We need a small unmanned rover for the ice-cap campaign. It should carry instruments over wind-carved snow in places where we don't want to send people, and charge itself from its own wind turbine. Plan on two a year. It carries 15 kg of instruments in a dry housing at the front. The largest is an air and snow analyser, 150 x 260 x 135 mm, and a scanner and a camera have to see ahead. I want at least 0.6 m/s, 20 degree slopes, turning on the spot, and snow ridges 0.45 m high passing between the wheels without touching the belly. An hour of driving on a full charge is enough. After that it can sit, measure for five minutes an hour, and gain charge in an 8 m/s wind.

For transport it has to stay within 2.3 m long, 1.8 m wide and 2.55 m high, and weigh 300 kg. It works down to -35 °C and must stand unattended in a 25 m/s storm. The data aerial is a 725 mm rod, and its tip should be at least 2 m above the snow. Use the ATV wheels we stock: tyres 670 mm across and 220 wide, 15 x 7 rims, four M10 studs on a 110 mm circle. Anyone walking up to either end must be able to stop the drive and the rotor.

Aim for €60,000 a rover in parts and shop work. We have a general engineering shop for machining, sheet metal, welding and coating. Outside suppliers do castings, forgings, gears, mouldings, springs and electronics, but nobody we know lays up composites.

## Design

**What the ice asks of it**

1. **Loads.** My first mass sum is near 340 kg, so I size for that: 3.34 kN in all, 834 N a wheel, or 1.67 kN a wheel when the rover stands on two.
2. **Traction.** On 20 degrees, with a snow drag of 0.2, it needs 3,340 x (0.34 + 0.19) = 1.77 kN. That is 148 N m a wheel, or 296 N m if only two wheels grip.
3. **Storm.** At 25 m/s the wind presses with about 400 Pa. On 0.95 m² of rotor, with a drag factor of 1.2, that is 0.46 kN at 1.39 m, or 0.64 kN m. The body adds about 0.25. The weight resists with 3.34 x 0.695 = 2.3 kN m.

**High over ridges, low for transport**

4. **A body that rises.** A fixed frame with the belly at 530 mm would lift everything by 362 mm and put the aerial at 2.66 m, over the limit. So each side has two 720 mm arms that open like compasses. Folding them 35 degrees further down raises the belly from 169 to 531 mm.
5. **One actuator a side.** Driving each arm separately takes four actuators kept in step. Instead, two links join each pair of arms to a bronze slider in an upright, so the arms fold alike. The bought actuator moves 97 mm. Lifting 240 kg (all but wheels and drives) takes 240 x 9.81 / 2 x 362 / 97 = 4.4 kN on average. At the top of the lift it peaks at about 6.1 kN, against a rating of 9 kN. Its screw locks itself.
6. **Arms.** They are 100 x 60 x 4 aluminium tube. Where the rear knuckles end, 1.67 kN at 465 mm gives 24 MPa. The wheel stands 195 mm outboard and twists the arm, so a bulkhead or a web ties each pair of knuckles together.

**Four wheels on the snow**

7. **Rockers.** Springs would let the body lean in the wind. I let each side rock freely, 22 degrees back and about 20 forward, and hold the body at the mean with a bar and two rods. A bevel differential does the same job but needs gears and a housing in the middle of the body; the bar is one flat plate. The storm tips the body about its pivots with 0.46 kN x 0.86 m = 0.40 kN m, and the loaded nose adds about 0.1. The rods act 300 mm above the pivots, so each carries 0.5 / (2 x 0.3) = 0.83 kN.
8. **Pivots.** A flanged 42CrMo4 shaft carries a double-row 3208 and a 6008. At its 40 mm seat, 1.67 kN at 248 mm gives 69 MPa standing, and about 206 MPa in a threefold bump.

**Drive and turning**

9. **Skid steering.** Steered wheels need four more drives. With a wheelbase of 1,386 and a track of 1,390 mm, each wheel pushes about as hard as it scrubs: at a friction of 1, 834 N x 0.335 m = 279 N m.
10. **Hub drives.** Chains from motors in the body would have to follow the folding arms. Each wheel gets an 800 W motor, 3.8 N m at 2,000 rpm, and a 100:1 reducer rated at 300 N m. That gives 20 rpm, or 0.70 m/s. The drivers allow 450 N m briefly.
11. **Wheel bearings.** Two 6208s carry the wheel, so the reducer sees torque only. The wheel's middle lies 2 mm from the outer bearing's. A side load of 834 N at the tyre puts 279 / 0.047 = 5.9 kN on each bearing.
12. **Cold fits.** Aluminium seats tighten on steel bearings (about 0.06 mm on 80 over 60 degrees), so most bearings have C4 clearance.

**Living off the wind**

13. **Vertical rotor.** A propeller takes more from the same area, but needs a yaw bearing and slip rings on a vehicle that turns and tilts. Three twisted blades, 975 mm tall, take wind from any side and drive a 200 W generator directly at 200 rpm. They start about 40 mm above the uprights.
14. **Blades.** Without composites, I choose hollow nylon with a 3.5 mm wall, rotationally moulded. At six blades a year and this price, a low-pressure mould is affordable and an injection mould is not. A blade with its fittings is about 4.5 kg and pulls some 0.4 kN on each of its two arms at 200 rpm.
15. **Battery.** Lithium is lighter but must be warmed before it can be charged in frost. Four lead batteries give 48 V and 36 Ah, 1.7 kWh, for 50 kg. They lie under the frame, where they lower the centre of gravity.
16. **Stopping.** Buttons at the nose and the rear shelf open the main contactor and make a self-powered unit short the generator. The same unit trips at 240 rpm.

**Made two at a time**

At this volume and price nothing but the blade gets a mould.
- Frame and tray: 6061 tube, sawn, drilled in jigs, TIG-welded and coated. Sleeves keep bolts from crushing the tubes.
- Plates, links, lugs, balance bar: laser-cut. Bores that must line up are finished after welding.
- Uprights: laser-cut, then milled and bored. Slider halves and knuckle webs: milled.
- Hubs, housings, covers, shafts, bushes, rods: turned. Headed pins come from hexagon bar.
- Boxes and shelf: 5052 sheet, laser-cut and folded, with welded corners on the boxes.
- Instrument lid: milled polyethylene, with wide holes so that it can shrink.
- Gaskets and foam liners: laser-cut. Window: laser-cut acrylic.
- Bought: wheels, actuators, motors, reducers, brakes, generator, bearings, batteries, electronics. The encoder and management boards are made outside to our own layout.

**Cables**

- One 10 mm cable runs from the control box to each hub, with a slack loop past the pivot and a sealed plug at the drive.
- The battery feeds a 250 A fuse, a 175 A breaker and a contactor. Peak draw through the contactor is 4 x 30 + 20 = 140 A.

**Assembly and service**

1. Weld, bore and coat the frame and arms.
2. Fit generator and boxes, then slide in the battery tray.
3. Build each rocker round its upright, slide it onto its shaft, lock and cap it.
4. Fit the balance bar and its rods.
5. Bolt in the bench-built drives, then the wheels. Set the rods until the body is level.
6. Fit rotor, blades, shelf and mast. Connect the battery before the turbine.

For service the battery tray slides out to the right, after three plugs and four screws. With the rover standing low, the arms cross its way: 290 mm from the pivot their undersides are 396 mm up, against 434 mm for the box's top, and folding them down makes it worse. So the body is propped and the right rocker comes off first, after its wheels and drives, which alone weigh (340 - 240) / 2 = 50 kg. With it off, the bar no longer holds the body level, so the prop is a braced stand, to be made with the rover but not drawn yet, and pinned to the lashing eyes, and a lift table takes the 50 kg of batteries.

**Check against the brief**

- Two a year: met; only the blade needs a mould.
- 300 kg: missed, at an estimated 340 kg. Lead batteries and four separate drives are the price of cold charging and traction. Question to the buyer: may the batteries travel separately? That leaves 340 - 50 = 290 kg plus the rotor brake and the chains or studs, too near 300 to count on until it is weighed, and the right rocker is then fitted on site; a no means shedding 40 kg and the weight of these additions before release.
- Size: met in the low stance, 2.06 x 1.61 x 2.30 m.
- 0.45 m ridge: met while tyre squash and sinking, still to be measured, stay under 531 - 450 = 81 mm, for ridges up to about 0.6 m wide. Beside them the hub drives reach in between the wheels, and the arm ends clear only 250 mm.
- 0.6 m/s: met, 0.70.
- 20 degrees and turning on the spot: met on torque, but the slope is missed on grip. The climb needs 1.77 / (3.34 x 0.94) = 0.56, and tyres on packed snow give about 0.3, so it needs chains or studs, which the model and the mass don't have yet, and whose grip is to be tested. The high stance shortens the wheelbase to 912 mm, so it is for crossing ridges, not for slopes.
- 15 kg, with the analyser: met. The case is 380 x 460 x 165 mm, and the load puts 15 x 9.81 x 220 / (2 x 5,100) = 3 MPa in its two outriggers. Whether it stays dry needs a spray test. Scanner and camera see ahead only.
- One hour's driving: to be tested. Level snow takes 3.34 kN x 0.2 x 0.7 m/s = 0.47 kW at the wheels, or about 0.73 kW with losses, brakes and instruments; 70% of the charge in the cold, less 4 x 80 W x 0.5 h = 0.16 kWh to warm the hubs, lasts 1.4 h.
- Charging at 8 m/s: to be tested. The wind holds 316 W; at 17% that is 54 W, against an estimated 6 W parked. Driving takes more than the turbine gives.
- -35 °C: to be tested. Most unheated units are bought for -40 °C; hubs, batteries and control box have heaters. The other units must be ordered for it too. Run down by driving, a lead battery can freeze near -20 °C, and parked it is heated only on spare wind: the charge to hold back for heat has to be worked out.
- 25 m/s storm: missed, for want of a rotor brake. Against overturning it is met in the low stance, 0.89 against 2.3 kN m, and there are four lashing eyes. Whether the shorted generator holds the rotor is to be tested. At 17% this wind gives 316 x (25/8)³ x 0.17 = 1.6 kW, eight times the generator's rating, so before release the shaft needs a spring-applied mechanical brake, latched off without current, that the stop buttons and the over-speed trip let go even with a flat battery, and that the rover itself can lift after a storm. Its torque (more than 1,600 / 25.1 = 64 N m at the 240 rpm trip), its latch and its place on the shaft have to be worked out; the model does not have it yet.
- Stops at both ends: fitted, and met for the drive, whose spring brakes hold 4 x 100 = 400 N m a wheel. For the rotor it is missed in a strong wind until the shaft has that brake; the rotor's stopping time is to be tested.
- Aerial tip: met, 2.30 m.
- Stock wheels: met, 670 x 220 tyres, 15 x 7 rims, four M10 studs on 110 mm.
- €60,000: not costed; parts and shop hours must be priced before release. Stock tube, flat plates, bought wheels and two actuators instead of four serve it.

One more weak spot: the actuators would stall against braked wheels. So while the stance changes, a control routine, still to be written, has to release the brakes and roll each wheel (1,386 - 912) / 2 = 237 mm inward as the body rises, and back as it sinks, in step with the actuators' potentiometers. That is 237 / 335 = 0.71 rad, or 41 degrees, over the snow; the arm folds 35 degrees the other way, so the hub turns 41 + 35 = 76 degrees against it.

design.py (build123d, millimetres) builds the pieces and their assembly, and ends with product, the parts list, where each made piece names the folder of its shop programs. Its other words: bodies: what moves as one, the first standing still; joins: how the copies of a body hold; joints: a tree, each at 0 in the pose drawn; stops: copies that meet at the end of a range; loops: pins that close a linkage; couples: gears, screws, belts and cables; rolls: how it runs on the floor; cables: drawn only; order: each copy with the way it comes from, and how far; show: about six seconds of the product at work; along: threaded on before the wire is fixed; yearly: how many are made in a year; spec: the ratings, loads, sizes and flows of such a product; drives: what moves each axis; tools: tool points with their payload. Part 1 of 5:

FILE: design.py
"""Four-wheeled with a wind turbine. +x is its rear, -y its left side; the rocker pivots lie at x = 0."""

from functools import cache
from math import acos, asin, atan2, cos, degrees, hypot, pi, radians, sin, sqrt, tan

from build123d import *


# ---------------------------------------------------------------- standard parts
PITCH = {3: 0.5, 4: 0.7, 5: 0.8, 6: 1, 8: 1.25, 10: 1.5, 12: 1.75, 16: 2}
FINE = 1.5  # pitch of locknuts, glands and sockets
RUN_OUT = 3  # from the end of a thread to its shoulder
CLEAR = {3: 3.4, 4: 4.5, 5: 5.5, 6: 6.6, 8: 9, 10: 11, 12: 12.5}
COUNTERBORE = {5: 10, 8: 15}
CAP_HEAD = {3: (5.5, 2.5), 4: (7, 3), 5: (8.5, 4), 6: (10, 5), 8: (13, 6), 10: (16, 8), 12: (18, 10)}  # ISO 4762: head, key
BUTTON_HEAD = {4: (7.6, 2.2, 2.5), 5: (9.5, 2.75, 3), 6: (10.5, 3.3, 4)}  # ISO 7380: head, height, key
LOCK_NUT = {5: (8, 4.7, 6.2), 6: (10, 5.2, 7), 8: (13, 6.8, 9.2), 12: (18, 10.8, 14.4), 16: (24, 14.8, 19.6)}  # ISO 7040: flats, hexagon, height
CLINCH = {5: (6.4, 8.7, 2), 6: (8.7, 11, 4)}  # hole, body, height
B6002, B6004, B6008, B6206, B6208, B3208 = (15, 32, 9), (20, 42, 12), (40, 68, 15), (30, 62, 16), (40, 80, 18), (40, 80, 30.2)  # bore, outside, width
SEAL = (50, 80, 8)  # DIN 3760 lip seal
KM6, KM8 = (30, 45, 7), (40, 58, 9)  # DIN 981 locknuts
GLAND_D, GLAND_HOLE, GLAND_BORE = 16, 16.5, 11.5
PLAY, GRIP, PINCH = 0.06, 0.005, 0.005  # under size on pilots; over size on bearing journals (k5); under size in bearing seats (K7)

# ---------------------------------------------------------------- wheels
TYRE_D, TYRE_W, TREAD_DEPTH, TREAD_PITCHES = 670, 220, 15, 22
RIM_SEAT, RIM_LIP, RIM_W = 381, 420, 194  # 15 x 7 inch rim
SPOKES, SPOKE_W, SPOKE_GAP = 6, 12, 11
STUD_CIRCLE, STUD_D, CENTRE_BORE, RIM_WEB = 110, 10, 74, 12  # 4/110 ATV hub
HALF_TRACK = 695
WHEEL_TURNS = (4, 46, 20, 35)

# ---------------------------------------------------------------- rockers; arm sizes run from pivot B along the arm, and up from it
PIVOT_Z, ROCKER_Y = 530, 500
ARM_L, ARM_H, ARM_W, ARM_WALL, ARM_START = 720, 100, 60, 4, 175
DRAIN_D, DRAIN_X = 10, 636  # in the underside of an arm, at its low end
DROOP = degrees(asin((PIVOT_Z - TYRE_D / 2) / ARM_L))
STANCE, SWING = 35, 22  # how far the arms fold down, for a belly 530 high, and how far a rocker tilts back
KNUCKLE_T, KNUCKLE_R, KNUCKLE_EAR, KNUCKLE_LAP = 15, 66, 26, 100
PIN_C, PIN_F = (140, 92), (510, 237)
BULKHEAD_T, BULKHEAD_LAND = 8, 2  # closes a front arm's tube between its knuckles
KNUCKLE_WEB_T = ARM_W - 2 * (ARM_WALL + KNUCKLE_T)  # fills the gap between the rear knuckles
KNUCKLE_WEB_CORNER, KNUCKLE_WEB_EAR, KNUCKLE_WEB_HOLE = (95, 96), 19, 24
LUG_T, LUG_FOOT = 8, 145
RING_D, RING_BORE, RING_W = 170, 132, 70
LINK_L, LINK_W, LINK_T, LINK_EAR, LINK_TIE = 280, 48, 8, 68, 105
FRONT_LINK_GAP, REAR_LINK_GAP, SPACER_THREAD = 41, ARM_W, 14
PIN_D, PIN_HEAD, PIN_HEAD_T, PIN_TAIL, PIN_FLOAT, PIN_PLAY, PIN_WASHER = 16, 22, 7, 20, 0.5, 0.03, 2.5
LINK_BUSH_D, KNUCKLE_BUSH_D = 18, 20
UPRIGHT_T, UPRIGHT_W, UPRIGHT_TOP, UPRIGHT_BOSS = 15, 70, 332, 62
THRUST_T = 3  # washers between the upright and the rear knuckles
SLOT_W, SLOT_ENDS, SLOT_R = 30, (146, 315), 6.5
SLIDER_W, SLIDER_L, SLIDER_TONGUE, SLIDER_SCREWS, SLIDER_SEAT = 50, 60, 56, 19, 14
SLIDER_STEP = UPRIGHT_T / 2 + 0.3
STOP_R, STOP_BOSS, STOP_PIN_D, STOP_PILOT = 108, 56, 28, 20  # rocker stop, for 1100 N m with two wheels off the ground
STOP_FLANGE, STOP_SCREWS = (88, 44, 12), [(-32, 0), (32, 0)]
BUFFER_D, BUFFER_L, STOP_SLOT_W, STOP_PLATE_W, STOP_PLATE_T = 40, 28, 44, 80, 15
HUB_D, HUB_FLANGE, HUB_HALF, HUB_FLANGE_T, CAP_CIRCLE, CAP_H, CAP_WALL = 94, 112, 49, 6, 78, 16, 4
HUB_SPIGOT, HUB_DRAW, CAP_PILOT = 88, 0.2, 1.5  # the spigot ends short of the cap, so that the screws clamp the upright
PIVOT_BUSH_D, BUSH_FLANGE_T = 100, 3.5
PIVOT_BEARINGS = (-53, 32)  # inboard faces, from the rocker's plane
PIVOT_FLANGE, PIVOT_FLANGE_Z, PIVOT_FLANGE_T, PIVOT_PILOT, PIVOT_BORE = 125, -78, 12, 25, (18, 105)
ACTUATOR_TUBE, ACTUATOR_ROD, ACTUATOR_MOTOR, ACTUATOR_OFFSET = 51, 28, 76, 72
ACTUATOR_MOTOR_X, ACTUATOR_NUT_X, ACTUATOR_NOSE_X, EYE_W = (105, 275), 280, 450, 38

# ---------------------------------------------------------------- hub drive; heights run outward from the rocker's plane
CASE_D, CASE_BORE, CASE_FOOT, CASE_FLOOR, CASE_END, CASE_PILOT = 156, 116, 29, 49, 125, 60
DRIVE_CIRCLE, NOSE_CIRCLE, REDUCER_CIRCLE, MOTOR_CIRCLE, SHIELD_CIRCLE, BRAKE_CIRCLE = 151, 141, 84, 118, 98, 56
REDUCER_D, REDUCER_END, CARRIER_D, SUN_D, SUN_Z, RATIO = 115, 120, 84, 26, (38, 80), 100
NOSE_D, NOSE_END, NOSE_FLANGE_T = 100, 214, 12
HUB_BEARINGS, HUB_SEAL_Z = (137, 184), 205
HUB_FLANGE_D, HUB_BACK, HUB_FACE, HUB_HEX, HUB_TIP, HUB_BORE = 130, 220, 235, 28, 92, (25, 95)
MOTOR_D, MOTOR_FLANGE, MOTOR_FLANGE_T, MOTOR_END = 106, 130, 10, -65
STATOR_D, STATOR_BORE, STATOR_Z, WINDING = 90, 53, (-50, -5), 10
MOTOR_BEARINGS, ROTOR_SEAT, MOTOR_TIP_D, MOTOR_FLAT, MOTOR_SHAFT_Z = (15, -70), 20, 12, 1.5, (-104, 66)
MOTOR_LIP, SHIELD_T, LEAD_HOLE, LEAD_R, BRAKE_D, BRAKE_L = 27, 10, 7, 37, 66, 30
COVER_D, COVER_BORE, COVER_FLANGE_T, COVER_END, COVER_WALL = 88, 82, 5, -152, 8
ENCODER_D, ENCODER_HOLES, ENCODER_GAP, BOARD_T = 54, 40, 10, 1.6
SOCKET_THREAD, SOCKET_INSERT, PLUG_OUT = 20, 2, (44, 34)
JAM_THREAD, JAM_FLANGE, PEG_D, PEG_R = 24, (38, 3), 3, 16
MAGNET, MAGNET_Z, HOLDER_D, HOLDER_GRIP = (6, 3), -112, 16, 6
RELEASE_CIRCLE, RELEASE_TURN = 59, 30
MOTOR_SPRING, NECK_SPRING = 1, 1.5  # the wave washers are drawn flat, as high as fitted
MOTOR_SLIP, NECK_SLIP = 0.04, 0.08  # over size in the seats whose rings they push: still free at -50 C
HEATER_Z, HEATER_BAND, HEATER_HOLE, HEATER_LEAD_Z, JACKET_D = (-63, 10), 1.5, 3, -55, 127
BRAKE_FACE = MOTOR_END - SHIELD_T
BRAKE_BACK = BRAKE_FACE - BRAKE_L

# ---------------------------------------------------------------- frame
TUBE, TUBE_WALL, LIGHT_TUBE, LIGHT_WALL = 40, 3, 30, 2
VENT = 4  # for tubes that the welds close
SLEEVE = {6: (12, 2.5), 8: (16, 3)}  # outside and wall of the sleeves that keep bolts from crushing a tube
SLEEVE_HOLE = {6: 12.2, 8: 16.25}
RAIL_Y, RAIL_TOP, RAIL_X = 170, 480, (-580, 940)
OUTRIGGER_X, OUTRIGGER_TIE_X = (-970, -515), -858
POST_X, POST_TOP = (-215, 285), 690
CROSS_HOLE_Y = 90
HANGER_X, TRAY_Y, TRAY_TOP, TRAY_BOLT = 340, 225, 206, (200, 120)
LEDGE, LEDGE_T, TRAY_STOP, TRAY_PLAY, CAP_HEAD_T = 40, 4, (30, 30, 12), 1, 3  # the tray slides in from the right on two angles
EYE_FOOT, EYE_R, EYE_DROP, EYE_HOLE, EYE_T, EYE_X = 90, 26, 30, 24, 12, (-800, 820)  # for towing and lashing
BEAM_W, BEAM_H, BEAM_WALL, BEAM_FLANGE_T = 60, 100, 4, 15
BEAM_HALF = ROCKER_Y + PIVOT_FLANGE_Z - BEAM_FLANGE_T
BEARER_X, BASE, BASE_T, BASE_BOLT = 110, (280, 300), 10, 125
SHELF_X, SHELF_W, SHELF_T, SHELF_SKIRT, SHELF_BOLT_X = (700, 965), 400, 3, 40, (725, 915)
PROBE_AT, PROBE_THREAD, COAX_X = (900, -110), 20, 8
SKY_AT, SKY_ANTENNA, REAR_BUTTON_AT = (915, 95), (60, 20), (775, 130)

# ---------------------------------------------------------------- balance linkage
BAR_X, BAR_Z, BAR_W, BAR_T = 545, 797, 60, 20
BALL_AT, BALL_RISE, BALL_D, BALL_W, BALL_BORE = (55, 300), 13, 22.2, 16, 12  # M12 rod end, ISO 12240-4 series K
ROD_END_D, ROD_END_W, ROD_END_L, ROD_END_THREAD = 32, 12, 54, 33
ROD_D, ROD_GAP, ROD_THREAD = 20, 34, 28
ROD_Y = ROCKER_Y + UPRIGHT_T / 2 + BALL_RISE
ROD_L = BAR_X - BALL_AT[0] - 2 * ROD_GAP
COLUMN_D, COLUMN_WALL, COLUMN_TOP, COLUMN_BEARER = 60, 5, 770, (90, 20)
COLUMN_FOOT = RAIL_TOP - COLUMN_BEARER[1]
SEAT_Z, SEAT_SCREW_Z, BAR_BEARINGS, COLLAR = (730, 792), 758, (732, 778), (26, 7)
AXLE_HEAD, AXLE_TAIL = 30, 28
STALK_D, STALK_Z, STALK_LEGS, STALK_BEND, STALK_R = 10, 680, (45, 85), 45, 40

# ---------------------------------------------------------------- turbine; generator heights run from its foot
TURBINE_X, TURBINE_Z = 25, POST_TOP + 2 * TUBE + BASE_T
BLADE_Z, BLADE_H, BLADE_R, BLADE_CHORD, BLADE_THICK, BLADE_CAMBER = 905, 975, 415, 470, 44, 10
BLADE_TOE, BLADE_TWIST, BLADE_TURN, BLADE_TAIL, BLADE_EDGE = 3, -65, -66, 12, 10
BLADE_WALL, BLADE_LEVELS = 3.5, 9  # moulded in nylon, since the shop lays up no glass fibre
PAD_R, PAD, PAD_SPREAD, PAD_DEPTH, PAD_NUTS = 383, (300, 60), 18, 27, (90, 36)  # nuts: four along by two up, so far apart
SHOE_DEPTH, SHOE_T, SHOE_HOLE, SHOE_SCREW_R = 40, 5, 7.5, 358  # T-section 60 x 40 x 5; its holes let the blade shrink in the cold
RIVET_NUT = (9, 15, 1.5, 16)  # M6: hole, flange, its thickness, length
SPOKE_Z, BLADE_ARM_W, BLADE_ARM_T, BLADE_ARM_START, BLADE_ARM_SCREW = (980, 1470), 60, 6, 76, 17
ARM_SCREWS = [(r, j * BLADE_ARM_SCREW) for r in (90, 117) for j in (-1, 1)]
HUB_PLATE_D, HUB_PLATE_T, ROTOR_TUBE_D, ROTOR_TUBE_WALL, ROTOR_CIRCLE = 270, 8, 50, 3, 105
GEN_D, GEN_FOOT_D, GEN_FOOT_H, GEN_FLOOR, GEN_H, GEN_LID_T, GEN_BOSS = 250, 150, 54, 66, 130, 10, (100, 172)
GEN_STATOR, GEN_STACK, GEN_ROTOR_SEAT = (220, 160), (80, 115), 38
GEN_BEARINGS, GEN_SEAL_Z, GEN_FLANGE, GEN_FLANGE_T = (44, 138), 163, 130, 14
GEN_FOOT_CIRCLE, GEN_FOOT_BORE, GEN_LID_CIRCLE, GEN_GLAND_R, GEN_SHAFT_BORE = 120, 90, 235, 92, 16
GEN_KEY, GEN_KEY_Z, KEY_DEPTH = (10, 8, 28), 100, 5  # DIN 6885 A: width, height, length
RETAINER, RETAINER_CIRCLE, RETAINER_ROOM = (92, 55, 5), 77, 96  # outside, bore, thickness
TURBINE_BRAKE, TURBINE_BRAKE_Y = (90, 56, 50), 112
KEY_SEAT = Plane((0, GEN_ROTOR_SEAT / 2 - KEY_DEPTH, GEN_KEY_Z), x_dir=(0, 0, 1), z_dir=(0, 1, 0))
GEN_TOP = SPOKE_Z[0] - HUB_PLATE_T - TURBINE_Z

# ---------------------------------------------------------------- boxes: length, width, height
SHEET, LID_T, LIP, CORNER_GAP, FOAM = 2, 3, 20, 0.3, 10
GASKET_FREE, GASKET_T, LID_SPACER_D = 3, 2, 8  # spacers let the lid screws squeeze the sponge by a third
BATTERY_BOX, BATTERY = (580, 430, 113), (200, 165, 170)
BATTERY_MID, BATTERY_GAP, BATTERY_POST, BATTERY_ROD_Y, HEATER_T = 50, 15, (70, 17, 17), 184, 2  # post: from the middle, across, high
BATTERY_MAT, BATTERY_FOAM, BATTERY_HEATER, CRADLE, CLAMP_BAR = (470, 420), 15, (410, 340), (438, 388, 3), (388, 30, 6)
POWER_UNIT, POWER_X, STUDS, ISOLATOR_THREAD, ISOLATOR_STUDS = (56, 68, 60), -240, (18, 12, 16), 22, 13  # studs: from the middle, across, high
HOOD_VENT, CASE_VENT_Y, BREAKER, BREAKER_THREAD, BREAKER_AT = (-100, 25), 80, (22, 35), 12, (-262, 30)
THERMISTOR, THERMISTOR_Y, ROD_TAIL = (16, 8, 5), 140, 6
COWL, COWL_DEPTH, FAN_DEPTH, AIR_HOLE, COWL_SCREW = 70, 24, 40, 56, 25
BATTERY_AIR, CONTROL_AIR = (-48, 55), (145, 60)  # along a wall and up it
CONTROL_BOX, CONTROL_X, MOUNT_X, MOUNT = (290, 430, 120), -408, 95, (25, 15)
CONTROL_GLAND_Z, SIDE_GLANDS, STOP_BUTTON_THREAD = 78, (-58, 0, 58), 22
MOUNT_THREAD, MOUNT_WASHER = 6, 3
CHASSIS, CONTROL_HEATER = (260, 400, 3), (130, 280)
DRIVER, BRIDGE, CONVERTER, TERMINALS = (90, 50, 72), (44, 130, 72), (54, 70, 28), (24, 200, 66)
DRIVER_Y, CONVERTERS_AT, TERMINALS_X = 130, (62, 40), 112
BOARD, BOARD_X, BOARD_HOLES, BOARD_LIFT, BOARD_TERMINAL = (100, 150), -76, (45, 70), 10, 8.5
COMPUTER_BOX, COMPUTER_X, COMPUTER_BOLT_X = (140, 280, 120), 172, 52
COMPUTER_GLANDS = [(32, 90), (0, 90), (-32, 90), (16, 60), (-16, 60), (0, 30), (48, 60)]
COMPUTER, COMPUTER_Y, MODEM, MODEM_Y = (72, 150, 108), -45, (72, 70, 44), 85
CHARGER, CHARGER_X, CHARGER_BOLT_X = (160, 240, 95), 410, 60
IMU, IMU_BOLT_Y = (56, 180, 85), 105
CASE, CASE_X, CASE_BOLT_X = (380, 460, 165), -800, 130
CASE_LID_T, RIB_DEPTH, POCKET, POCKET_STEP, POCKETS = 20, 8, (48, 36, 11), (58, 46), (6, 9)
LID_FLOAT, LID_HOLE, LID_WASHER = 3, 11, (20, 1.5)  # the lid shrinks 2 mm at its farthest screws from 20 to -50 C, and slides under their washers
LID_SPREAD = 1.0044
WINDOW, WINDOW_Z, PANE_T, PANE_LAP = (170, 56), 105, 4, 20
SCANNER, SCANNER_AT, CAMERA, CAMERA_AT = (90, 90, 135), (-125, -30), (50, 44, 128), (-140, 55)
ANALYSER, ANALYSER_AT = (150, 260, 135), (40, 0)
SWITCH, SWITCH_AT, CASE_TERMINALS, CASE_TERMINALS_AT = (90, 50, 40), (-125, 115), (24, 100, 40), (155, 0)
FRONT_BUTTON_AT, DATA_GLAND_Y = (170, WINDOW_Z), 150
GRIP_SPAN, GRIP_Z = 140, 45

# ---------------------------------------------------------------- mast
MAST_X, MAST_D, MAST_WALL, MAST_TOP = 775, 35, 5, 1730
MAST_FOOT, MAST_BOLT_X = (110, 220, 10), 35
ANTENNA_D, ANTENNA_Z, ANTENNA_OFFSET = 45, (1575, 2300), 46
CLAMP_Z, CLAMP_T, CLAMP_WALL, CLAMP_EAR, CLAMP_SLIT = (1640, 1700), 10, 8, 12, 4
RADIO, RADIO_Z, RADIO_OFFSET, RADIO_BOLTS = (96, 40, 170), 1480, 28, 45
PLUG_L, PLUG_HEAD, WHIP_L, WHIP_STUD = 15, 5, 140, 20

# ---------------------------------------------------------------- what follows from the sizes
ENDS = (-1, 1)


def circle_of(d, count, start=0):
    return [(d / 2 * cos(radians(start + 360 * k / count)), d / 2 * sin(radians(start + 360 * k / count))) for k in range(count)]


def corners(x, y):
    return [(i * x, j * y) for i in ENDS for j in ENDS]


def lip_holes(box):
    """Three screws along each long side of a box, and one at each end."""
    short, long = sorted(box[:2])
    holes = [(i * (long / 2 - 30), j * (short + LIP + 2) / 2) for i in (-1, 0, 1) for j in ENDS] + [(i * (long + LIP + 2) / 2, 0) for i in ENDS]
    return holes if box[0] == long else [(v, u) for u, v in holes]


def linkage(fold):
    """Pins A, C, E and F from pivot B, as (x, z), with the arms folded down so far."""
    a = radians(DROOP + fold)
    c, f = [(-u * cos(a) - v * sin(a), v * cos(a) - u * sin(a)) for u, v in (PIN_C, PIN_F)]
    rise = sqrt(LINK_L**2 - c[0] ** 2)
    return (0, c[1] + rise), c, (-LINK_EAR * rise / LINK_L, c[1] + rise - LINK_EAR * c[0] / LINK_L), f


def actuator_length(fold):
    _, _, e, f = linkage(fold)
    return hypot(e[0] - f[0], e[1] - f[1])


def other_rocker(tilt):
    """How far forward one rocker tilts when the other tilts back so far: their balls move alike, and the rods lean a little."""
    def ball(angle):
        return BALL_AT[0] * cos(angle) + BALL_AT[1] * sin(angle), BALL_AT[1] * cos(angle) - BALL_AT[0] * sin(angle)

    def gap(angle, bar):
        x, z = ball(angle)
        return sqrt((BAR_X + ROD_Y * sin(bar) - x) ** 2 + (ROD_Y * (1 - cos(bar))) ** 2 + (z - BALL_AT[1]) ** 2) - (BAR_X - BALL_AT[0])

    bar, other = 0, 0
    for _ in range(40):
        bar -= gap(radians(tilt), bar) / ROD_Y
    for _ in range(40):
        other += gap(other, -bar) / BALL_AT[1]
    return degrees(other)


A, C, E, F = linkage(0)
ROCKER_RANGE = [round(other_rocker(SWING), 1), SWING]
BUFFER_Z = PIVOT_FLANGE_Z + 2 * STOP_PLATE_T - BUFFER_L
ACTUATOR_L = actuator_length(0)
STROKE = actuator_length(STANCE) - ACTUATOR_L
LID_SCREWS = len(lip_holes(CASE))
PIVOT_SCREWS = [p for p in circle_of(100, 6, 30) if abs(p[0]) > 1]
REDUCER_SCREWS = circle_of(REDUCER_CIRCLE, 8, 22.5)
CROSS_X = [RAIL_X[0] + TUBE / 2] + [x + i * step for x, step in ((COMPUTER_X, COMPUTER_BOLT_X), (CHARGER_X, CHARGER_BOLT_X), (MAST_X, MAST_BOLT_X)) for i in ENDS]
BLADE_LEAN = BLADE_R * radians(BLADE_TWIST) / BLADE_H
PAD_Z = [z + BLADE_ARM_T + SHOE_T / 2 - BLADE_Z for z in SPOKE_Z]
PAD_TURN = [BLADE_TWIST * (z / BLADE_H - 0.5) for z in PAD_Z]
BATTERY_X, BATTERY_Y = [BATTERY_MID + i * (BATTERY[0] + BATTERY_GAP) / 2 for i in ENDS], (BATTERY[1] + BATTERY_GAP) / 2
BATTERIES = [(x, j * BATTERY_Y) for x in BATTERY_X for j in ENDS]
BATTERY_RODS = [(x, j * BATTERY_ROD_Y) for x in BATTERY_X for j in ENDS]
BATTERY_FLOOR = SHEET + FOAM + HEATER_T
BATTERY_ROOM = 2 * (BATTERY_BOX[2] - SHEET - FOAM) + GASKET_T
THERMISTOR_AT = (BATTERY_X[0], THERMISTOR_Y, BATTERY_FLOOR + BATTERY[2] + CLAMP_BAR[2])
CHASSIS_TOP = SHEET + MOUNT[1] + CHASSIS[2]


def feet(size, *places):
    """The two screws, on a diagonal, under a unit of this size at each of these places."""
    return [(x + i * (size[0] / 2 - 9), y + i * (size[1] / 2 - 9)) for x, y in places for i in ENDS]


METER_AT, CONTACTOR_AT, FUSE_AT = (POWER_X, STUDS[0] - BATTERY_Y), (POWER_X, 0), (POWER_X, STUDS[0] + BATTERY_Y)
STUD_Z = SHEET + POWER_UNIT[2] + STUDS[2] / 2
ISOLATOR_AT = (POWER_X + ISOLATOR_STUDS, STUD_Z)
BATTERY_SOCKETS = [METER_AT[1] + STUDS[0], -STUDS[0], STUDS[0]]
REAR_GLANDS = [k * STUDS[0] for k in (-5, -3, -1, 1, 3, 5)]
POWER_FEET = feet(POWER_UNIT, CONTACTOR_AT, FUSE_AT, METER_AT)
DRIVER_PLACES = corners(SIDE_GLANDS[2], DRIVER_Y)
CONVERTER_PLACES = [(CONVERTERS_AT[0], j * CONVERTERS_AT[1]) for j in ENDS]
CHASSIS_FEET = feet(DRIVER, *DRIVER_PLACES) + feet(BRIDGE, (0, 0)) + feet(CONVERTER, *CONVERTER_PLACES) + feet(TERMINALS, (TERMINALS_X, 0))
BOARD_FEET = [(BOARD_X + x, y) for x, y in corners(*BOARD_HOLES)]
COMPUTER_FEET = feet(COMPUTER, (0, COMPUTER_Y)) + feet(MODEM, (0, MODEM_Y))
CASE_FEET = feet(SCANNER, SCANNER_AT) + feet(CAMERA, CAMERA_AT) + feet(ANALYSER, ANALYSER_AT) + feet(SWITCH, SWITCH_AT) + feet(CASE_TERMINALS, CASE_TERMINALS_AT)
TURBINE_BRAKE_FEET = [(x, TURBINE_BRAKE_Y - y) for x, y in feet(TURBINE_BRAKE, (0, 0))]
COWL_SCREWS = corners(COWL_SCREW, COWL_SCREW)
GRIP_FEET = [(i * GRIP_SPAN / 2, 0) for i in ENDS]
PANE_SCREWS = corners((WINDOW[0] + PANE_LAP) / 2, WINDOW[1] / 2 - 10)


# ================================================================ sketches and features that many pieces share
UP, DOWN = (Align.CENTER, Align.CENTER, Align.MIN), (Align.CENTER, Align.CENTER, Align.MAX)


def half_section(*rows):
    """The section of a turned piece, through corners (diameter, height) or (diameter, height, chamfer)."""
    spots, points = [Vector(row[0] / 2, row[1]) for row in rows], []
    for k, row in enumerate(rows):
        neighbours = (spots[k - 1], spots[(k + 1) % len(rows)])
        points += [spots[k] + (n - spots[k]).normalized() * row[2] for n in neighbours] if len(row) > 2 else [spots[k]]
    with BuildSketch(Plane.XZ) as section:
        Polygon(*points, align=None)
    return section.sketch


def belted(*discs):
    """The outline of a belt round discs (x, y, radius), taken anticlockwise; a radius of 0 is a corner."""
    touches = []
    for (x0, y0, r0), (x1, y1, r1) in zip(discs, discs[1:] + discs[:1]):
        out = atan2(y1 - y0, x1 - x0) - acos((r0 - r1) / hypot(x1 - x0, y1 - y0))
        touches.append([(x + r * cos(out), y + r * sin(out)) for x, y, r in ((x0, y0, r0), (x1, y1, r1))])
    with BuildSketch() as outline:
        with BuildLine():
            for k, (start, end) in enumerate(touches):
                Line(start, end)
                if discs[(k + 1) % len(discs)][2]:
                    TangentArc(end, touches[(k + 1) % len(discs)][0], tangent=Vector(end) - Vector(start))
        make_face()
    return outline.sketch


def rounded(length, width, radius, plane=Plane.XY):
    with BuildSketch(plane) as outline:
        RectangleRounded(length, width, radius)
    return outline.sketch


def hexagon(flats, z=0):
    with BuildSketch(Plane.XY.offset(z)) as outline:
        RegularPolygon(flats / 2, 6, major_radius=False)
    return outline.sketch


def flatted(d, flat, z):
    """A shaft's section with one flat."""
    with BuildSketch(Plane.XY.offset(z)) as outline:
        Circle(d / 2)
        with Locations((0, d - flat)):
            Rectangle(d, d, mode=Mode.SUBTRACT)
    return outline.sketch


def box_section(width, height, wall):
    with BuildSketch(Plane.YZ) as section:
        RectangleRounded(width, height, wall)
        Rectangle(width - 2 * wall, height - 2 * wall, mode=Mode.SUBTRACT)
    return section.sketch


def bent(path, thickness, radius, plane):
    """The section of a sheet whose middle follows this path, with one inside radius at every bend."""
    with BuildSketch(plane) as section:
        with BuildLine():
            FilletPolyline(*path, radius=radius + thickness / 2)
        trace(line_width=thickness)
    return section.sketch


def facing(origin, normal, across=(1, 0, 0)):
    return Plane(origin, x_dir=across, z_dir=normal)


def top(z):
    return Plane.XY.offset(z)


def under(z):
    return facing((0, 0, z), (0, 0, -1))


def drill(face, points, d, depth):
    with Locations(face), Locations(*points):
        Cylinder(d / 2, depth, align=DOWN, mode=Mode.SUBTRACT)


def tap(face, points, d, depth):
    """Blind threads: the tap drill goes three pitches deeper."""
    core, floor = d - PITCH[d], depth + 3 * PITCH[d]
    drill(face, points, d, depth)
    drill(face, points, core, floor)
    with Locations(face.offset(-floor)), Locations(*points):
        Cone(0, core / 2, 0.3 * core, align=DOWN, mode=Mode.SUBTRACT)


def disc(d, z0, z1, mode=Mode.ADD):
    with Locations((0, 0, z0)):
        Cylinder(d / 2, z1 - z0, align=UP, mode=mode)


def block(size, at=(0, 0, 0), mode=Mode.ADD):
    with Locations(at):
        Box(*size, align=UP, mode=mode)


CENTRE = [(0, 0)]


def sleeve(outside, bore, length, edge=0.3):
    with BuildPart() as piece:
        revolve(half_section((bore, 0, edge), (outside, 0, edge), (outside, length, edge), (bore, length, edge)), Axis.Z)
    return piece.part


def flanged_bush(bore, outside, length, flange, flange_t, edge=0.5):
    """The flange stands on z = 0."""
    with BuildPart() as bush:
        revolve(half_section((bore, -length, edge), (outside, -length, edge), (outside, 0), (flange, 0), (flange, flange_t, edge), (bore, flange_t, edge)), Axis.Z)
    return bush.part


def plate(length, width, thickness, radius, *holes):
    """A flat piece with groups of holes, each (points, diameter)."""
    with BuildPart() as piece:
        extrude(rounded(length, width, radius), thickness)
        for points, d in holes:
            drill(top(thickness), points, d, thickness)
    return piece.part


def square_tube(length, holes=(), section=(TUBE, TUBE, TUBE_WALL), d=SLEEVE_HOLE[6]):
    """Along x, about its middle, drilled through from above."""
    with BuildPart() as tube:
        extrude(box_section(*section), length / 2, both=True)
        if holes:
            drill(top(section[1] / 2), [(x, 0) for x in holes], d, section[1])
    return tube.part


def round_tube(d, wall, length):
    with BuildPart() as tube:
        disc(d, 0, length)
        disc(d - 2 * wall, 0, length, Mode.SUBTRACT)
    return tube.part


def wall(box, way):
    """The outside of a box's wall; on it, x runs level and y up from the floor."""
    return facing((way[0] * box[0] / 2, way[1] * box[1] / 2, 0), (*way, 0), (-way[1], way[0], 0))


FRONT, REAR, LEFT, RIGHT = (-1, 0), (1, 0), (0, -1), (0, 1)


def pan(box):
    """Floor, four walls and four outward lips, folded from one sheet."""
    # the corners are drawn as folded, without the beads that weld their seams and reliefs shut
    length, width, height = box
    mid, bend = SHEET / 2, 2 * SHEET
    for span, run, plane in ((width, length, Plane.YZ), (length, width, Plane.XZ)):
        side = [(span / 2 - mid, mid), (span / 2 - mid, height - mid), (span / 2 + LIP, height - mid)]
        extrude(bent([(-u, v) for u, v in side[::-1]] + side, SHEET, SHEET, plane), run / 2 - bend, both=True)
    closed = 2 * (SHEET + CORNER_GAP)
    for way in ENDS:
        block((length - closed, SHEET, height - 2 * bend - 2), (0, way * (width / 2 - mid), bend + 1))
        block((SHEET, width - closed, height - 2 * bend - 2), (way * (length / 2 - mid), 0, bend + 1))
        block((length + 2 * LIP, LIP - SHEET - 1, SHEET), (0, way * (width + LIP + SHEET + 1) / 2, height - SHEET))
        block((LIP - SHEET - 1, width + 2 * SHEET, SHEET), (way * (length + LIP + SHEET + 1) / 2, 0, height - SHEET))


def airway(face, point):
    """The opening and the four screw holes for a cowl."""
    drill(face, [point], AIR_HOLE, SHEET)
    drill(face, [(point[0] + u, point[1] + v) for u, v in COWL_SCREWS], CLEAR[4], SHEET)


def gasket(box):
    with BuildPart() as piece:
        extrude(rounded(box[0] + 2 * LIP, box[1] + 2 * LIP, 3), GASKET_FREE)
        extrude(rounded(box[0], box[1], 3), GASKET_FREE, mode=Mode.SUBTRACT)
        drill(top(GASKET_FREE), lip_holes(box), LID_SPACER_D, GASKET_FREE)
    return piece.part


def unit(size, fins=0):
    """The case of a bought electrical unit, with two M4 holes underneath."""
    extrude(rounded(size[0], size[1], 4), size[2])
    for k in range(fins):
        block((size[0], size[1] / (2 * fins + 1), size[2] / 5), (0, (2 * k + 1 - fins) * size[1] / (2 * fins + 1), size[2] * 0.8), Mode.SUBTRACT)
    drill(under(0), [(x, -y) for x, y in feet(size, (0, 0))], 4, 10)


# ================================================================ standard parts
@cache
def make_cap_screw(d, length):
    head, key = CAP_HEAD[d]
    with BuildPart() as screw:
        revolve(half_section((0, -length), (d, -length, min(0.12 * d, 0.6)), (d, 0), (head, 0), (head, d, d / 10), (0, d)), Axis.Z)
        extrude(hexagon(key, d), -0.55 * d, mode=Mode.SUBTRACT)
    return screw.part


@cache
def make_button_screw(d, length):
    head, height, key = BUTTON_HEAD[d]
    with BuildPart() as screw:
        revolve(half_section((0, -length), (d, -length, min(0.12 * d, 0.6)), (d, 0), (head, 0), (head, 0.15 * height), (0.82 * head, 0.6 * height), (0.45 * head, height), (0, height)), Axis.Z)
        extrude(hexagon(key, height), -0.6 * height, mode=Mode.SUBTRACT)
    return screw.part


@cache
def make_stud(d, length):
    with BuildPart() as stud:
        revolve(half_section((0, -length), (d, -length, 0.6), (d, 0, 0.6), (0, 0)), Axis.Z)
    return stud.part


@cache
def make_lock_nut(d):
    flats, body, height = LOCK_NUT[d]
    with BuildPart() as nut:
        extrude(hexagon(flats), body)
        revolve(half_section((0, body), (0.94 * flats, body), (0.8 * flats, height), (0, height)), Axis.Z)
        disc(d, 0, height, Mode.SUBTRACT)
    return nut.part


@cache
def make_thin_nut(d, flats, height):
    with BuildPart() as nut:
        extrude(hexagon(flats), height)
        disc(d, 0, height, Mode.SUBTRACT)
    return nut.part


def make_wheel_nut():
    with BuildPart() as nut:
        extrude(hexagon(16), 8)
        disc(15.2, 8, 20)
        fillet(nut.edges().sort_by(Axis.Z)[-1], 7.2)
        disc(STUD_D, 0, 12, Mode.SUBTRACT)
    return nut.part


@cache
def make_clinch_nut(d):
    hole, body, height = CLINCH[d]
    with BuildPart() as nut:
        revolve(half_section((d, -0.9), (hole, -0.9), (hole, 0), (body, 0), (body, height), (d, height)), Axis.Z)
    return nut.part


def make_rivet_nut():
    hole, flange, flange_t, length = RIVET_NUT
    with BuildPart() as nut:
        revolve(half_section((6, -length), (hole, -length, 0.5), (hole, 0), (flange, 0), (flange, flange_t), (6, flange_t)), Axis.Z)
    return nut.part


@cache
def make_locknut(size):
    bore, outside, height = size
    with BuildPart() as nut:
        revolve(half_section((bore, 0), (bore + 8, 0), (outside, 2.5), (outside, height), (bore, height)), Axis.Z)
        with PolarLocations(outside / 2, 4):
            Box(5, 6, height, align=UP, mode=Mode.SUBTRACT)
    return nut.part


def ball_track(bearing, play, mode):
    bore, outside, width = bearing
    with Locations((0, 0, width / 2)):
        Torus((bore + outside) / 4, 0.14 * (outside - bore) + play, mode=mode)


@cache
def make_inner_ring(bearing):
    bore, outside, width = bearing
    with BuildPart() as ring:
        add(sleeve(bore + 0.32 * (outside - bore), bore, width))
        ball_track(bearing, 0, Mode.ADD)
    return ring.part


@cache
def make_outer_ring(bearing):
    bore, outside, width = bearing
    with BuildPart() as ring:
        add(sleeve(outside, bore + 0.32 * (outside - bore) + 0.6, width))
        ball_track(bearing, 0.1, Mode.SUBTRACT)
    return ring.part


@cache
def make_seal():
    bore, outside, width = SEAL
    with BuildPart() as seal:
        revolve(half_section((outside - 5, 0), (outside, 0, 0.5), (outside, width), (bore + 3, width), (bore, 3), (bore, 2), (bore + 4, 2), (bore + 7, width - 2), (outside - 5, width - 2)), Axis.Z)
    return seal.part


@cache
def make_gland():
    with BuildPart() as gland:
        extrude(hexagon(19), 3.5)
        revolve(half_section((0, -8), (GLAND_D, -8), (GLAND_D, 0), (15.2, 0), (15.2, 5.5), (21.2, 5.5), (21.2, 19), (15.2, 25), (0, 25)), Axis.Z)
        disc(GLAND_BORE, -8, 25, Mode.SUBTRACT)
    return gland.part


# ================================================================ frame: welded aluminium tube, along x about its middle
RAIL_L, OUTRIGGER_L, TOP_RAIL_L = RAIL_X[1] - RAIL_X[0], OUTRIGGER_X[1] - OUTRIGGER_X[0], POST_X[1] - POST_X[0] + TUBE
TRAY_HALF = HANGER_X - LIGHT_TUBE - LEDGE_T - TRAY_PLAY - CAP_HEAD_T
BEARER_L, TRAY_L, LEDGE_L = 2 * RAIL_Y + TUBE, 2 * TRAY_HALF + LIGHT_TUBE, 2 * (TRAY_Y + TRAY_STOP[2]) + LIGHT_TUBE
LEDGE_X, LEDGE_Z = HANGER_X - LIGHT_TUBE / 2, TRAY_TOP - LIGHT_TUBE - LEDGE_T
RAIL_HOLES = [x - sum(RAIL_X) / 2 for x in (CONTROL_X - MOUNT_X, CONTROL_X + MOUNT_X, *SHELF_BOLT_X)]
OUTRIGGER_HOLES = [CASE_X + i * CASE_BOLT_X - sum(OUTRIGGER_X) / 2 for i in ENDS]


def make_rail():
    return square_tube(RAIL_L, RAIL_HOLES)


def make_outrigger():
    return square_tube(OUTRIGGER_L, OUTRIGGER_HOLES)


def make_cross_tube():
    return square_tube(2 * RAIL_Y - TUBE, [-CROSS_HOLE_Y, CROSS_HOLE_Y])


def make_bolt_sleeve():
    return round_tube(*SLEEVE[6], TUBE)


def make_base_sleeve():
    return round_tube(*SLEEVE[8], TUBE)


def make_tray_sleeve():
    return round_tube(*SLEEVE[6], LIGHT_TUBE)


def make_post():
    return square_tube(POST_TOP - RAIL_TOP, [0], d=VENT)


def make_top_rail():
    return square_tube(TOP_RAIL_L)


def make_turbine_bearer():
    return square_tube(BEARER_L, [-BASE_BOLT, BASE_BOLT], d=SLEEVE_HOLE[8])


def make_hanger():
    return square_tube(RAIL_TOP - TUBE - LEDGE_Z, (), (LIGHT_TUBE, LIGHT_TUBE, LIGHT_WALL))


def make_tray_ledge():
    """An angle with its corner on the x axis; the tray lies on its leg along y."""
    with BuildPart() as ledge:
        block((LEDGE_L, LEDGE, LEDGE_T), (0, LEDGE / 2, 0))
        block((LEDGE_L, LEDGE_T, LEDGE), (0, LEDGE_T / 2, 0))
        drill(top(LEDGE_T), [(i * RAIL_Y, LEDGE_X - TRAY_HALF) for i in ENDS], CLEAR[6], LEDGE_T)
    return ledge.part


def make_tray_stop():
    return plate(*TRAY_STOP, 2)


def make_tow_eye():
    with BuildPart() as eye:
        extrude(belted((-EYE_FOOT / 2, 0, 0), (EYE_FOOT / 2, 0, 0), (0, EYE_DROP, EYE_R)), EYE_T)
        drill(top(EYE_T), [(0, EYE_DROP)], EYE_HOLE, EYE_T)
    return eye.part


def make_tray_rail():
    return square_tube(TRAY_L, [x for x, _ in GRIP_FEET], (LIGHT_TUBE, LIGHT_TUBE, LIGHT_WALL))


def make_tray_rung():
    return square_tube(2 * TRAY_Y - LIGHT_TUBE, [-TRAY_BOLT[1], TRAY_BOLT[1]], (LIGHT_TUBE, LIGHT_TUBE, LIGHT_WALL))


def make_end_rung():
    return square_tube(2 * TRAY_Y - LIGHT_TUBE, [-RAIL_Y, RAIL_Y], (LIGHT_TUBE, LIGHT_TUBE, LIGHT_WALL))


def make_pivot_beam():
    with BuildPart() as beam:
        extrude(box_section(BEAM_W, BEAM_H, BEAM_WALL), BEAM_HALF, both=True)
        drill(top(BEAM_H / 2), [(-IMU_BOLT_Y, 0), (IMU_BOLT_Y, 0)], 4, BEAM_WALL)  # tapped M4
    return beam.part


def stop_path():
    """From one end of the stop's slot to the other."""
    (forward, back), slack = ROCKER_RANGE, degrees((STOP_SLOT_W - BUFFER_D) / 2 / STOP_R)
    with BuildLine() as path:
        CenterArc((0, 0), STOP_R, 90 - back + slack, back - forward - 2 * slack)
    return path.wire()


def make_beam_flange():
    """Carries the pivot shaft, and the stop plates above it."""
    swing = stop_path()
    with BuildPart() as flange:
        with BuildSketch():
            Circle(70)
            Rectangle(130, STOP_R, align=(Align.CENTER, Align.MIN))
            SlotArc(swing, STOP_PLATE_W + 12)
        extrude(amount=BEAM_FLANGE_T)
        drill(top(BEAM_FLANGE_T), CENTRE, PIVOT_PILOT, BEAM_FLANGE_T)
        drill(top(BEAM_FLANGE_T), PIVOT_SCREWS, 10, BEAM_FLANGE_T)  # tapped M10
    return flange.part


def make_stop_plate():
    """The ends of its slot stop both rockers at once, one forward and one back."""
    swing = stop_path()
    with BuildPart() as piece:
        with BuildSketch():
            SlotArc(swing, STOP_PLATE_W)
            SlotArc(swing, STOP_SLOT_W, mode=Mode.SUBTRACT)
        extrude(amount=STOP_PLATE_T)
    return piece.part


def make_column_bearer():
    """The column passes through it, open below so that it drains, and is welded on both sides."""
    return plate(2 * RAIL_Y - TUBE, *COLUMN_BEARER, 2, (CENTRE, COLUMN_D + 0.2))


def tube_cap(size, wall):
    """Ribbed insert; its head stands on z = 0."""
    with BuildPart() as cap:
        extrude(rounded(size, size, wall), CAP_HEAD_T)
        block((size - 2 * wall, size - 2 * wall, 12), (0, 0, -12))
        block((size - 2 * wall - 4, size - 2 * wall - 4, 12), (0, 0, -12), Mode.SUBTRACT)
    return cap.part


SEAT_SCREWS = [facing((x, y, 0), (x, y, 0), (0, 0, 1)) for x, y in circle_of(COLUMN_D, 3, 60)]


def make_column():
    with BuildPart() as column:
        add(round_tube(COLUMN_D, COLUMN_WALL, COLUMN_TOP - COLUMN_FOOT))
        for face in SEAT_SCREWS:
            drill(face, [(SEAT_SCREW_Z - COLUMN_FOOT, 0)], CLEAR[5], 2 * COLUMN_WALL)
    return column.part


def stalk_path():
    with BuildLine() as path:
        foot = Line((0, 0), (STALK_LEGS[0], 0))
        bend = JernArc(foot @ 1, foot % 1, STALK_R, STALK_BEND)
        PolarLine(bend @ 1, STALK_LEGS[1], STALK_BEND)
    return path.wire()


def make_sensor_stalk():
    with BuildPart() as stalk:
        with BuildSketch(Plane.YZ):
            Circle(STALK_D / 2)
        sweep(path=stalk_path())
    return stalk.part


def make_turbine_base():
    return plate(*BASE, BASE_T, 15, (corners(BEARER_X, BASE_BOLT), 8), (circle_of(GEN_FOOT_CIRCLE, 4, 45), CLEAR[10]), (TURBINE_BRAKE_FEET, CLEAR[4]))  # corners tapped M8


SHELF_BOLTS = [(x, j * RAIL_Y) for x in SHELF_BOLT_X for j in ENDS]
MAST_BOLTS = corners(MAST_BOLT_X, CROSS_HOLE_Y)


def make_shelf():
    """Its underside lies on z = 0; three skirts hang from it."""
    (x0, x1), mid, bend = SHELF_X, SHELF_T / 2, 2 * SHELF_T
    y = SHELF_W / 2 - mid
    with BuildPart() as shelf:
        extrude(bent([(-y, -SHELF_SKIRT), (-y, mid), (y, mid), (y, -SHELF_SKIRT)], SHELF_T, SHELF_T, Plane.YZ.offset(x0)), x1 - x0 - bend, dir=(1, 0, 0))
        extrude(bent([(x0, mid), (x1 - mid, mid), (x1 - mid, -SHELF_SKIRT)], SHELF_T, SHELF_T, Plane.XZ), SHELF_W / 2 - bend, both=True)
        drill(top(SHELF_T), SHELF_BOLTS + [(MAST_X + x, y) for x, y in MAST_BOLTS], CLEAR[6], SHELF_T)
        drill(top(SHELF_T), [PROBE_AT, SKY_AT], PROBE_THREAD + 0.5, SHELF_T)
        drill(top(SHELF_T), [REAR_BUTTON_AT], STOP_BUTTON_THREAD + 0.5, SHELF_T)
        drill(top(SHELF_T), [(MAST_X, 0)], GLAND_HOLE, SHELF_T)  # for the aerial lead
    return shelf.part


# ================================================================ rockers
PIVOT_THREAD = (PIVOT_BEARINGS[1] + B6008[2] - 2, PIVOT_BEARINGS[1] + B6008[2] + KM8[2] + 2)


def make_pivot_shaft():
    d, z, shoulder, (seat, end) = B6008[0], PIVOT_FLANGE_Z, PIVOT_BEARINGS[0], PIVOT_THREAD
    with BuildPart() as shaft:
        revolve(half_section((0, z - 6), (PIVOT_PILOT - PLAY, z - 6, 1), (PIVOT_PILOT - PLAY, z), (PIVOT_FLANGE, z, 1), (PIVOT_FLANGE, z + PIVOT_FLANGE_T, 1),
                             (48, z + PIVOT_FLANGE_T, 3), (48, shoulder), (d + GRIP, shoulder), (d + GRIP, seat), (d, seat), (d, end, 1.2), (0, end)), Axis.Z)  # end threaded M40 x 1.5
        drill(top(z + PIVOT_FLANGE_T), PIVOT_SCREWS, CLEAR[10], PIVOT_FLANGE_T)
        drill(under(z - 6), CENTRE, *PIVOT_BORE)
    return shaft.part


def make_rocker_hub():
    """The inboard cheeks of the arms swing on it. The upright and the sleeve slide onto its spigot, and the cap clamps them against its shoulder."""
    wide, narrow, spigot = B3208[1] - PINCH, B6008[1] - PINCH, HUB_SPIGOT - PLAY
    back, shoulder, end = -HUB_HALF - HUB_FLANGE_T, -UPRIGHT_T / 2, HUB_HALF - HUB_DRAW
    inner, outer = PIVOT_BEARINGS[0] + B3208[2], PIVOT_BEARINGS[1]
    with BuildPart() as hub:
        revolve(half_section((wide, back, 0.8), (HUB_FLANGE, back, 0.8), (HUB_FLANGE, -HUB_HALF, 0.5), (HUB_D, -HUB_HALF), (HUB_D, shoulder, 0.5), (spigot, shoulder), (spigot, end, 1), (narrow, end, 0.8),
                             (narrow, outer), (narrow - 6, outer), (narrow - 6, inner + 3), (wide - 8, inner + 3), (wide - 8, inner), (wide, inner)), Axis.Z)
        tap(top(end), circle_of(CAP_CIRCLE, 6), 5, 12)
    return hub.part


def make_rocker_sleeve():
    """The outboard cheeks swing on it."""
    return sleeve(HUB_D, HUB_SPIGOT, HUB_HALF - UPRIGHT_T / 2, 0.5)


def make_rocker_cap():
    seat, pilot = B6008[1], -CAP_PILOT
    with BuildPart() as cap:
        revolve(half_section((seat - 7, pilot), (seat - PLAY, pilot, 0.5), (seat - PLAY, 0), (HUB_FLANGE, 0, 0.5), (HUB_FLANGE, HUB_FLANGE_T, 1), (seat - 1, HUB_FLANGE_T),
                             (seat - 1, CAP_H, 2), (0, CAP_H), (0, CAP_H - CAP_WALL), (seat - 7, CAP_H - CAP_WALL)), Axis.Z)
        drill(top(HUB_FLANGE_T), circle_of(CAP_CIRCLE, 6), CLEAR[5], HUB_FLANGE_T)
    return cap.part


def make_pivot_spacer():
    return sleeve(48, B6008[0] + 0.2, PIVOT_BEARINGS[1] - PIVOT_BEARINGS[0] - B3208[2], 0.5)


def make_pivot_bush():
    return flanged_bush(HUB_D + 0.2, PIVOT_BUSH_D + 0.09, KNUCKLE_T, HUB_FLANGE - 2, BUSH_FLANGE_T)  # pressing and the hub's coat take 0.12 of the play


def make_knuckle_bush():
    return flanged_bush(PIN_D + 0.08, KNUCKLE_BUSH_D + 0.06, KNUCKLE_T, 30, BUSH_FLANGE_T)


def make_link_bush():
    return flanged_bush(PIN_D + PIN_PLAY, LINK_BUSH_D, LINK_T, 24, 1, 0.2)

def make_upright():
    half, low, high = UPRIGHT_W / 2, *SLOT_ENDS
    with BuildPart() as upright:
        extrude(belted((0, 0, UPRIGHT_BOSS), (0, STOP_R, STOP_BOSS)), UPRIGHT_T)
        extrude(belted((half - 14, BALL_AT[1] - 50, 14), (*BALL_AT, 20), (half - 14, UPRIGHT_TOP - 14, 14), (14 - half, UPRIGHT_TOP - 14, 14), (14 - half, BALL_AT[1] - 50, 14)), UPRIGHT_T)
        block((UPRIGHT_W, BALL_AT[1] - STOP_R, UPRIGHT_T), (0, (BALL_AT[1] + STOP_R) / 2, 0))
        extrude(rounded(SLOT_W, high - low, SLOT_R, Plane(origin=(0, (low + high) / 2))), UPRIGHT_T, mode=Mode.SUBTRACT)
        drill(top(UPRIGHT_T), CENTRE, HUB_SPIGOT, UPRIGHT_T)
        drill(top(UPRIGHT_T), [BALL_AT], CLEAR[12], UPRIGHT_T)
        drill(top(UPRIGHT_T), [(0, STOP_R)], STOP_PILOT, UPRIGHT_T)
        drill(top(UPRIGHT_T), [(x, STOP_R) for x, _ in STOP_SCREWS], CLEAR[10], UPRIGHT_T)
    return upright.part


def make_thrust_washer():
    return round_tube(2 * UPRIGHT_BOSS, UPRIGHT_BOSS - HUB_D / 2 - 0.25, THRUST_T)


def make_slider_half():
    """Two of them, tongue to tongue, close round the upright."""
    tongue, height = SLIDER_STEP, FRONT_LINK_GAP / 2 - 0.4
    with BuildPart() as half:
        extrude(rounded(SLOT_W - 0.15, SLIDER_TONGUE, SLOT_R + 0.5), tongue)
        extrude(rounded(SLIDER_W, SLIDER_L, 6, top(tongue)), height - tongue)
        drill(top(height), CENTRE, PIN_D + PIN_PLAY, height)
        drill(top(height), [(0, -SLIDER_SCREWS)], 5, height)  # tapped M5
        drill(top(height), [(0, SLIDER_SCREWS)], CLEAR[5], height)
        drill(top(height), [(0, SLIDER_SCREWS)], COUNTERBORE[5], height - SLIDER_SEAT)
    return half.part


def make_stop_pin():
    """Its flange lies on the upright's inner face, at z = 0: the pilot takes the shear, and two screws the moment."""
    tip, pilot, (length, width, thickness) = BUFFER_Z + UPRIGHT_T / 2, STOP_PILOT - PLAY / 2, STOP_FLANGE
    with BuildPart() as pin:
        revolve(half_section((0, tip), (STOP_PIN_D, tip, 1.5), (STOP_PIN_D, -thickness, 2), (length, -thickness, 0.5), (length, 0, 0.5), (pilot, 0), (pilot, UPRIGHT_T - 1, 1), (0, UPRIGHT_T - 1)), Axis.Z)
        Box(2 * length, width, -2 * tip, mode=Mode.INTERSECT)
        drill(top(0), STOP_SCREWS, 10, thickness)  # tapped M10
    return pin.part


def make_stop_buffer():
    return sleeve(BUFFER_D, STOP_PIN_D, BUFFER_L)


def make_arm_tube():
    with BuildPart() as tube:
        extrude(box_section(ARM_H, ARM_W, ARM_WALL).moved(Pos(ARM_START, 0)), ARM_L - ARM_START)
        drill(top(ARM_W / 2), [(ARM_L, 0)], RING_D, ARM_W)
        drill(facing((DRAIN_X, -ARM_H / 2, 0), (0, -1, 0)), CENTRE, DRAIN_D, ARM_WALL)
    return tube.part


def make_hub_ring(stock=0):
    """stock: what stays on its bore and faces until it is welded in."""
    bore, half = RING_BORE - 2 * stock, RING_W / 2 + stock
    with BuildPart() as ring:
        revolve(half_section((bore, -half, 1 + 2 * stock), (RING_D, -half, 0.5 + stock), (RING_D, half, 0.5 + stock), (bore, half, 1 + 2 * stock)), Axis.Z)
        drill(top(half), circle_of(DRIVE_CIRCLE, 6, 30), CLEAR[8], 2 * half)
    return ring.part


def make_front_knuckle():
    """Laps the outside of the arm's tube."""
    end, y = ARM_START + KNUCKLE_LAP, ARM_H / 2 - 24
    with BuildPart() as knuckle:
        extrude(belted((0, 0, KNUCKLE_R), (end - 14, -y, 14), (end - 14, y, 14), (*PIN_C, KNUCKLE_EAR)), KNUCKLE_T)
        drill(top(KNUCKLE_T), CENTRE, PIVOT_BUSH_D, KNUCKLE_T)
        drill(top(KNUCKLE_T), [PIN_C], PIN_D, KNUCKLE_T)
    return knuckle.part


def make_rear_knuckle():
    """Its tongue goes into the arm's tube."""
    with BuildPart() as knuckle:
        extrude(belted((0, 0, KNUCKLE_R), (ARM_START, -ARM_H / 2, 0), (ARM_START, ARM_H / 2 + 8, 0), (*PIN_C, KNUCKLE_EAR)), KNUCKLE_T)
        extrude(rounded(KNUCKLE_LAP + 20, ARM_H - 2 * ARM_WALL - 0.6, 10, Plane(origin=(ARM_START + KNUCKLE_LAP / 2 - 30, 0))), KNUCKLE_T)
        drill(top(KNUCKLE_T), CENTRE, PIVOT_BUSH_D, KNUCKLE_T)
        drill(top(KNUCKLE_T), [PIN_C], KNUCKLE_BUSH_D, KNUCKLE_T)
    return knuckle.part


def make_arm_bulkhead():
    """Welded to the end of the tube and to both front knuckles, it keeps the tube square when the wheel twists the arm."""
    with BuildPart() as bulkhead:
        extrude(rounded(ARM_H - 2 * BULKHEAD_LAND, ARM_W, 2), BULKHEAD_T)
    return bulkhead.part


def make_knuckle_web():
    """Welded above and below to both rear knuckles and to the end of the tube, it keeps the knuckles from shearing past each other."""
    (x, y), foot = KNUCKLE_WEB_CORNER, ARM_WALL - ARM_H / 2
    with BuildPart() as web:
        extrude(belted((x, foot, 0), (ARM_START, foot, 0), (ARM_START, ARM_H / 2 + 8, 0), (*PIN_C, KNUCKLE_WEB_EAR), (x, y, 0)), KNUCKLE_WEB_T)
        drill(top(KNUCKLE_WEB_T), [PIN_C], KNUCKLE_WEB_HOLE, KNUCKLE_WEB_T)
    return web.part


def make_actuator_lug():
    x = PIN_F[0] - KNUCKLE_EAR
    with BuildPart() as lug:
        extrude(belted((x + 10, -20, 10), (x + LUG_FOOT - 10, -20, 10), (x + LUG_FOOT - 10, ARM_H / 2, 10), (*PIN_F, KNUCKLE_EAR)), LUG_T)
        drill(top(LUG_T), [PIN_F], PIN_D, LUG_T)
    return lug.part


def make_front_link():
    with BuildPart() as link:
        extrude(belted((0, 0, LINK_W / 2), (LINK_L, 0, LINK_W / 2)), LINK_T)
        extrude(belted((LINK_L - 70, 0, LINK_W / 2 - 2), (LINK_L, 0, LINK_W / 2), (LINK_L, LINK_EAR, LINK_W / 2 - 2)), LINK_T)
        drill(top(LINK_T), [(0, 0), (LINK_L, 0)], LINK_BUSH_D, LINK_T)
        drill(top(LINK_T), [(LINK_L, LINK_EAR)], PIN_D, LINK_T)
        drill(top(LINK_T), [(LINK_TIE, 0)], CLEAR[6], LINK_T)
    return link.part


def make_rear_link():
    with BuildPart() as link:
        extrude(belted((0, 0, LINK_W / 2), (LINK_L, 0, LINK_W / 2)), LINK_T)
        drill(top(LINK_T), [(0, 0), (LINK_L, 0)], PIN_D, LINK_T)
        drill(top(LINK_T), [(LINK_TIE, 0)], CLEAR[6], LINK_T)
    return link.part


def link_spacer(length):
    with BuildPart() as spacer:
        revolve(half_section((0, -length / 2), (16, -length / 2, 0.5), (16, length / 2, 0.5), (0, length / 2)), Axis.Z)
        tap(top(length / 2), CENTRE, 6, SPACER_THREAD)
        tap(under(-length / 2), CENTRE, 6, SPACER_THREAD)
    return spacer.part


def make_front_link_spacer():
    return link_spacer(FRONT_LINK_GAP)


def make_rear_link_spacer():
    return link_spacer(REAR_LINK_GAP)


def headed_pin(d, shank, thread, tail, head):
    """A hexagon head on z = 0, a plain shank and a threaded tail."""
    with BuildPart() as pin:
        revolve(half_section((0, -shank - tail), (thread, -shank - tail, 1.2), (thread, -shank), (d, -shank, 0.5), (d, 0), (0, 0)), Axis.Z)
        extrude(hexagon(head), PIN_HEAD_T)
    return pin.part


def linkage_pin(name):
    """Its shank is a little longer than the grip, so that the nut seats on the shoulder and leaves the joint free."""
    return headed_pin(PIN_D - PIN_PLAY, PIN_GRIPS[name] + PIN_FLOAT, 12, PIN_TAIL, PIN_HEAD)


PIN_GRIPS = {"Link pin": REAR_LINK_GAP + 2 * LINK_T, "Knuckle pin": ARM_W + 2 * KNUCKLE_T, "Actuator pin": FRONT_LINK_GAP + 2 * LINK_T}


def make_link_pin():
    return linkage_pin("Link pin")


def make_knuckle_pin():
    return linkage_pin("Knuckle pin")


def make_actuator_pin():
    return linkage_pin("Actuator pin")
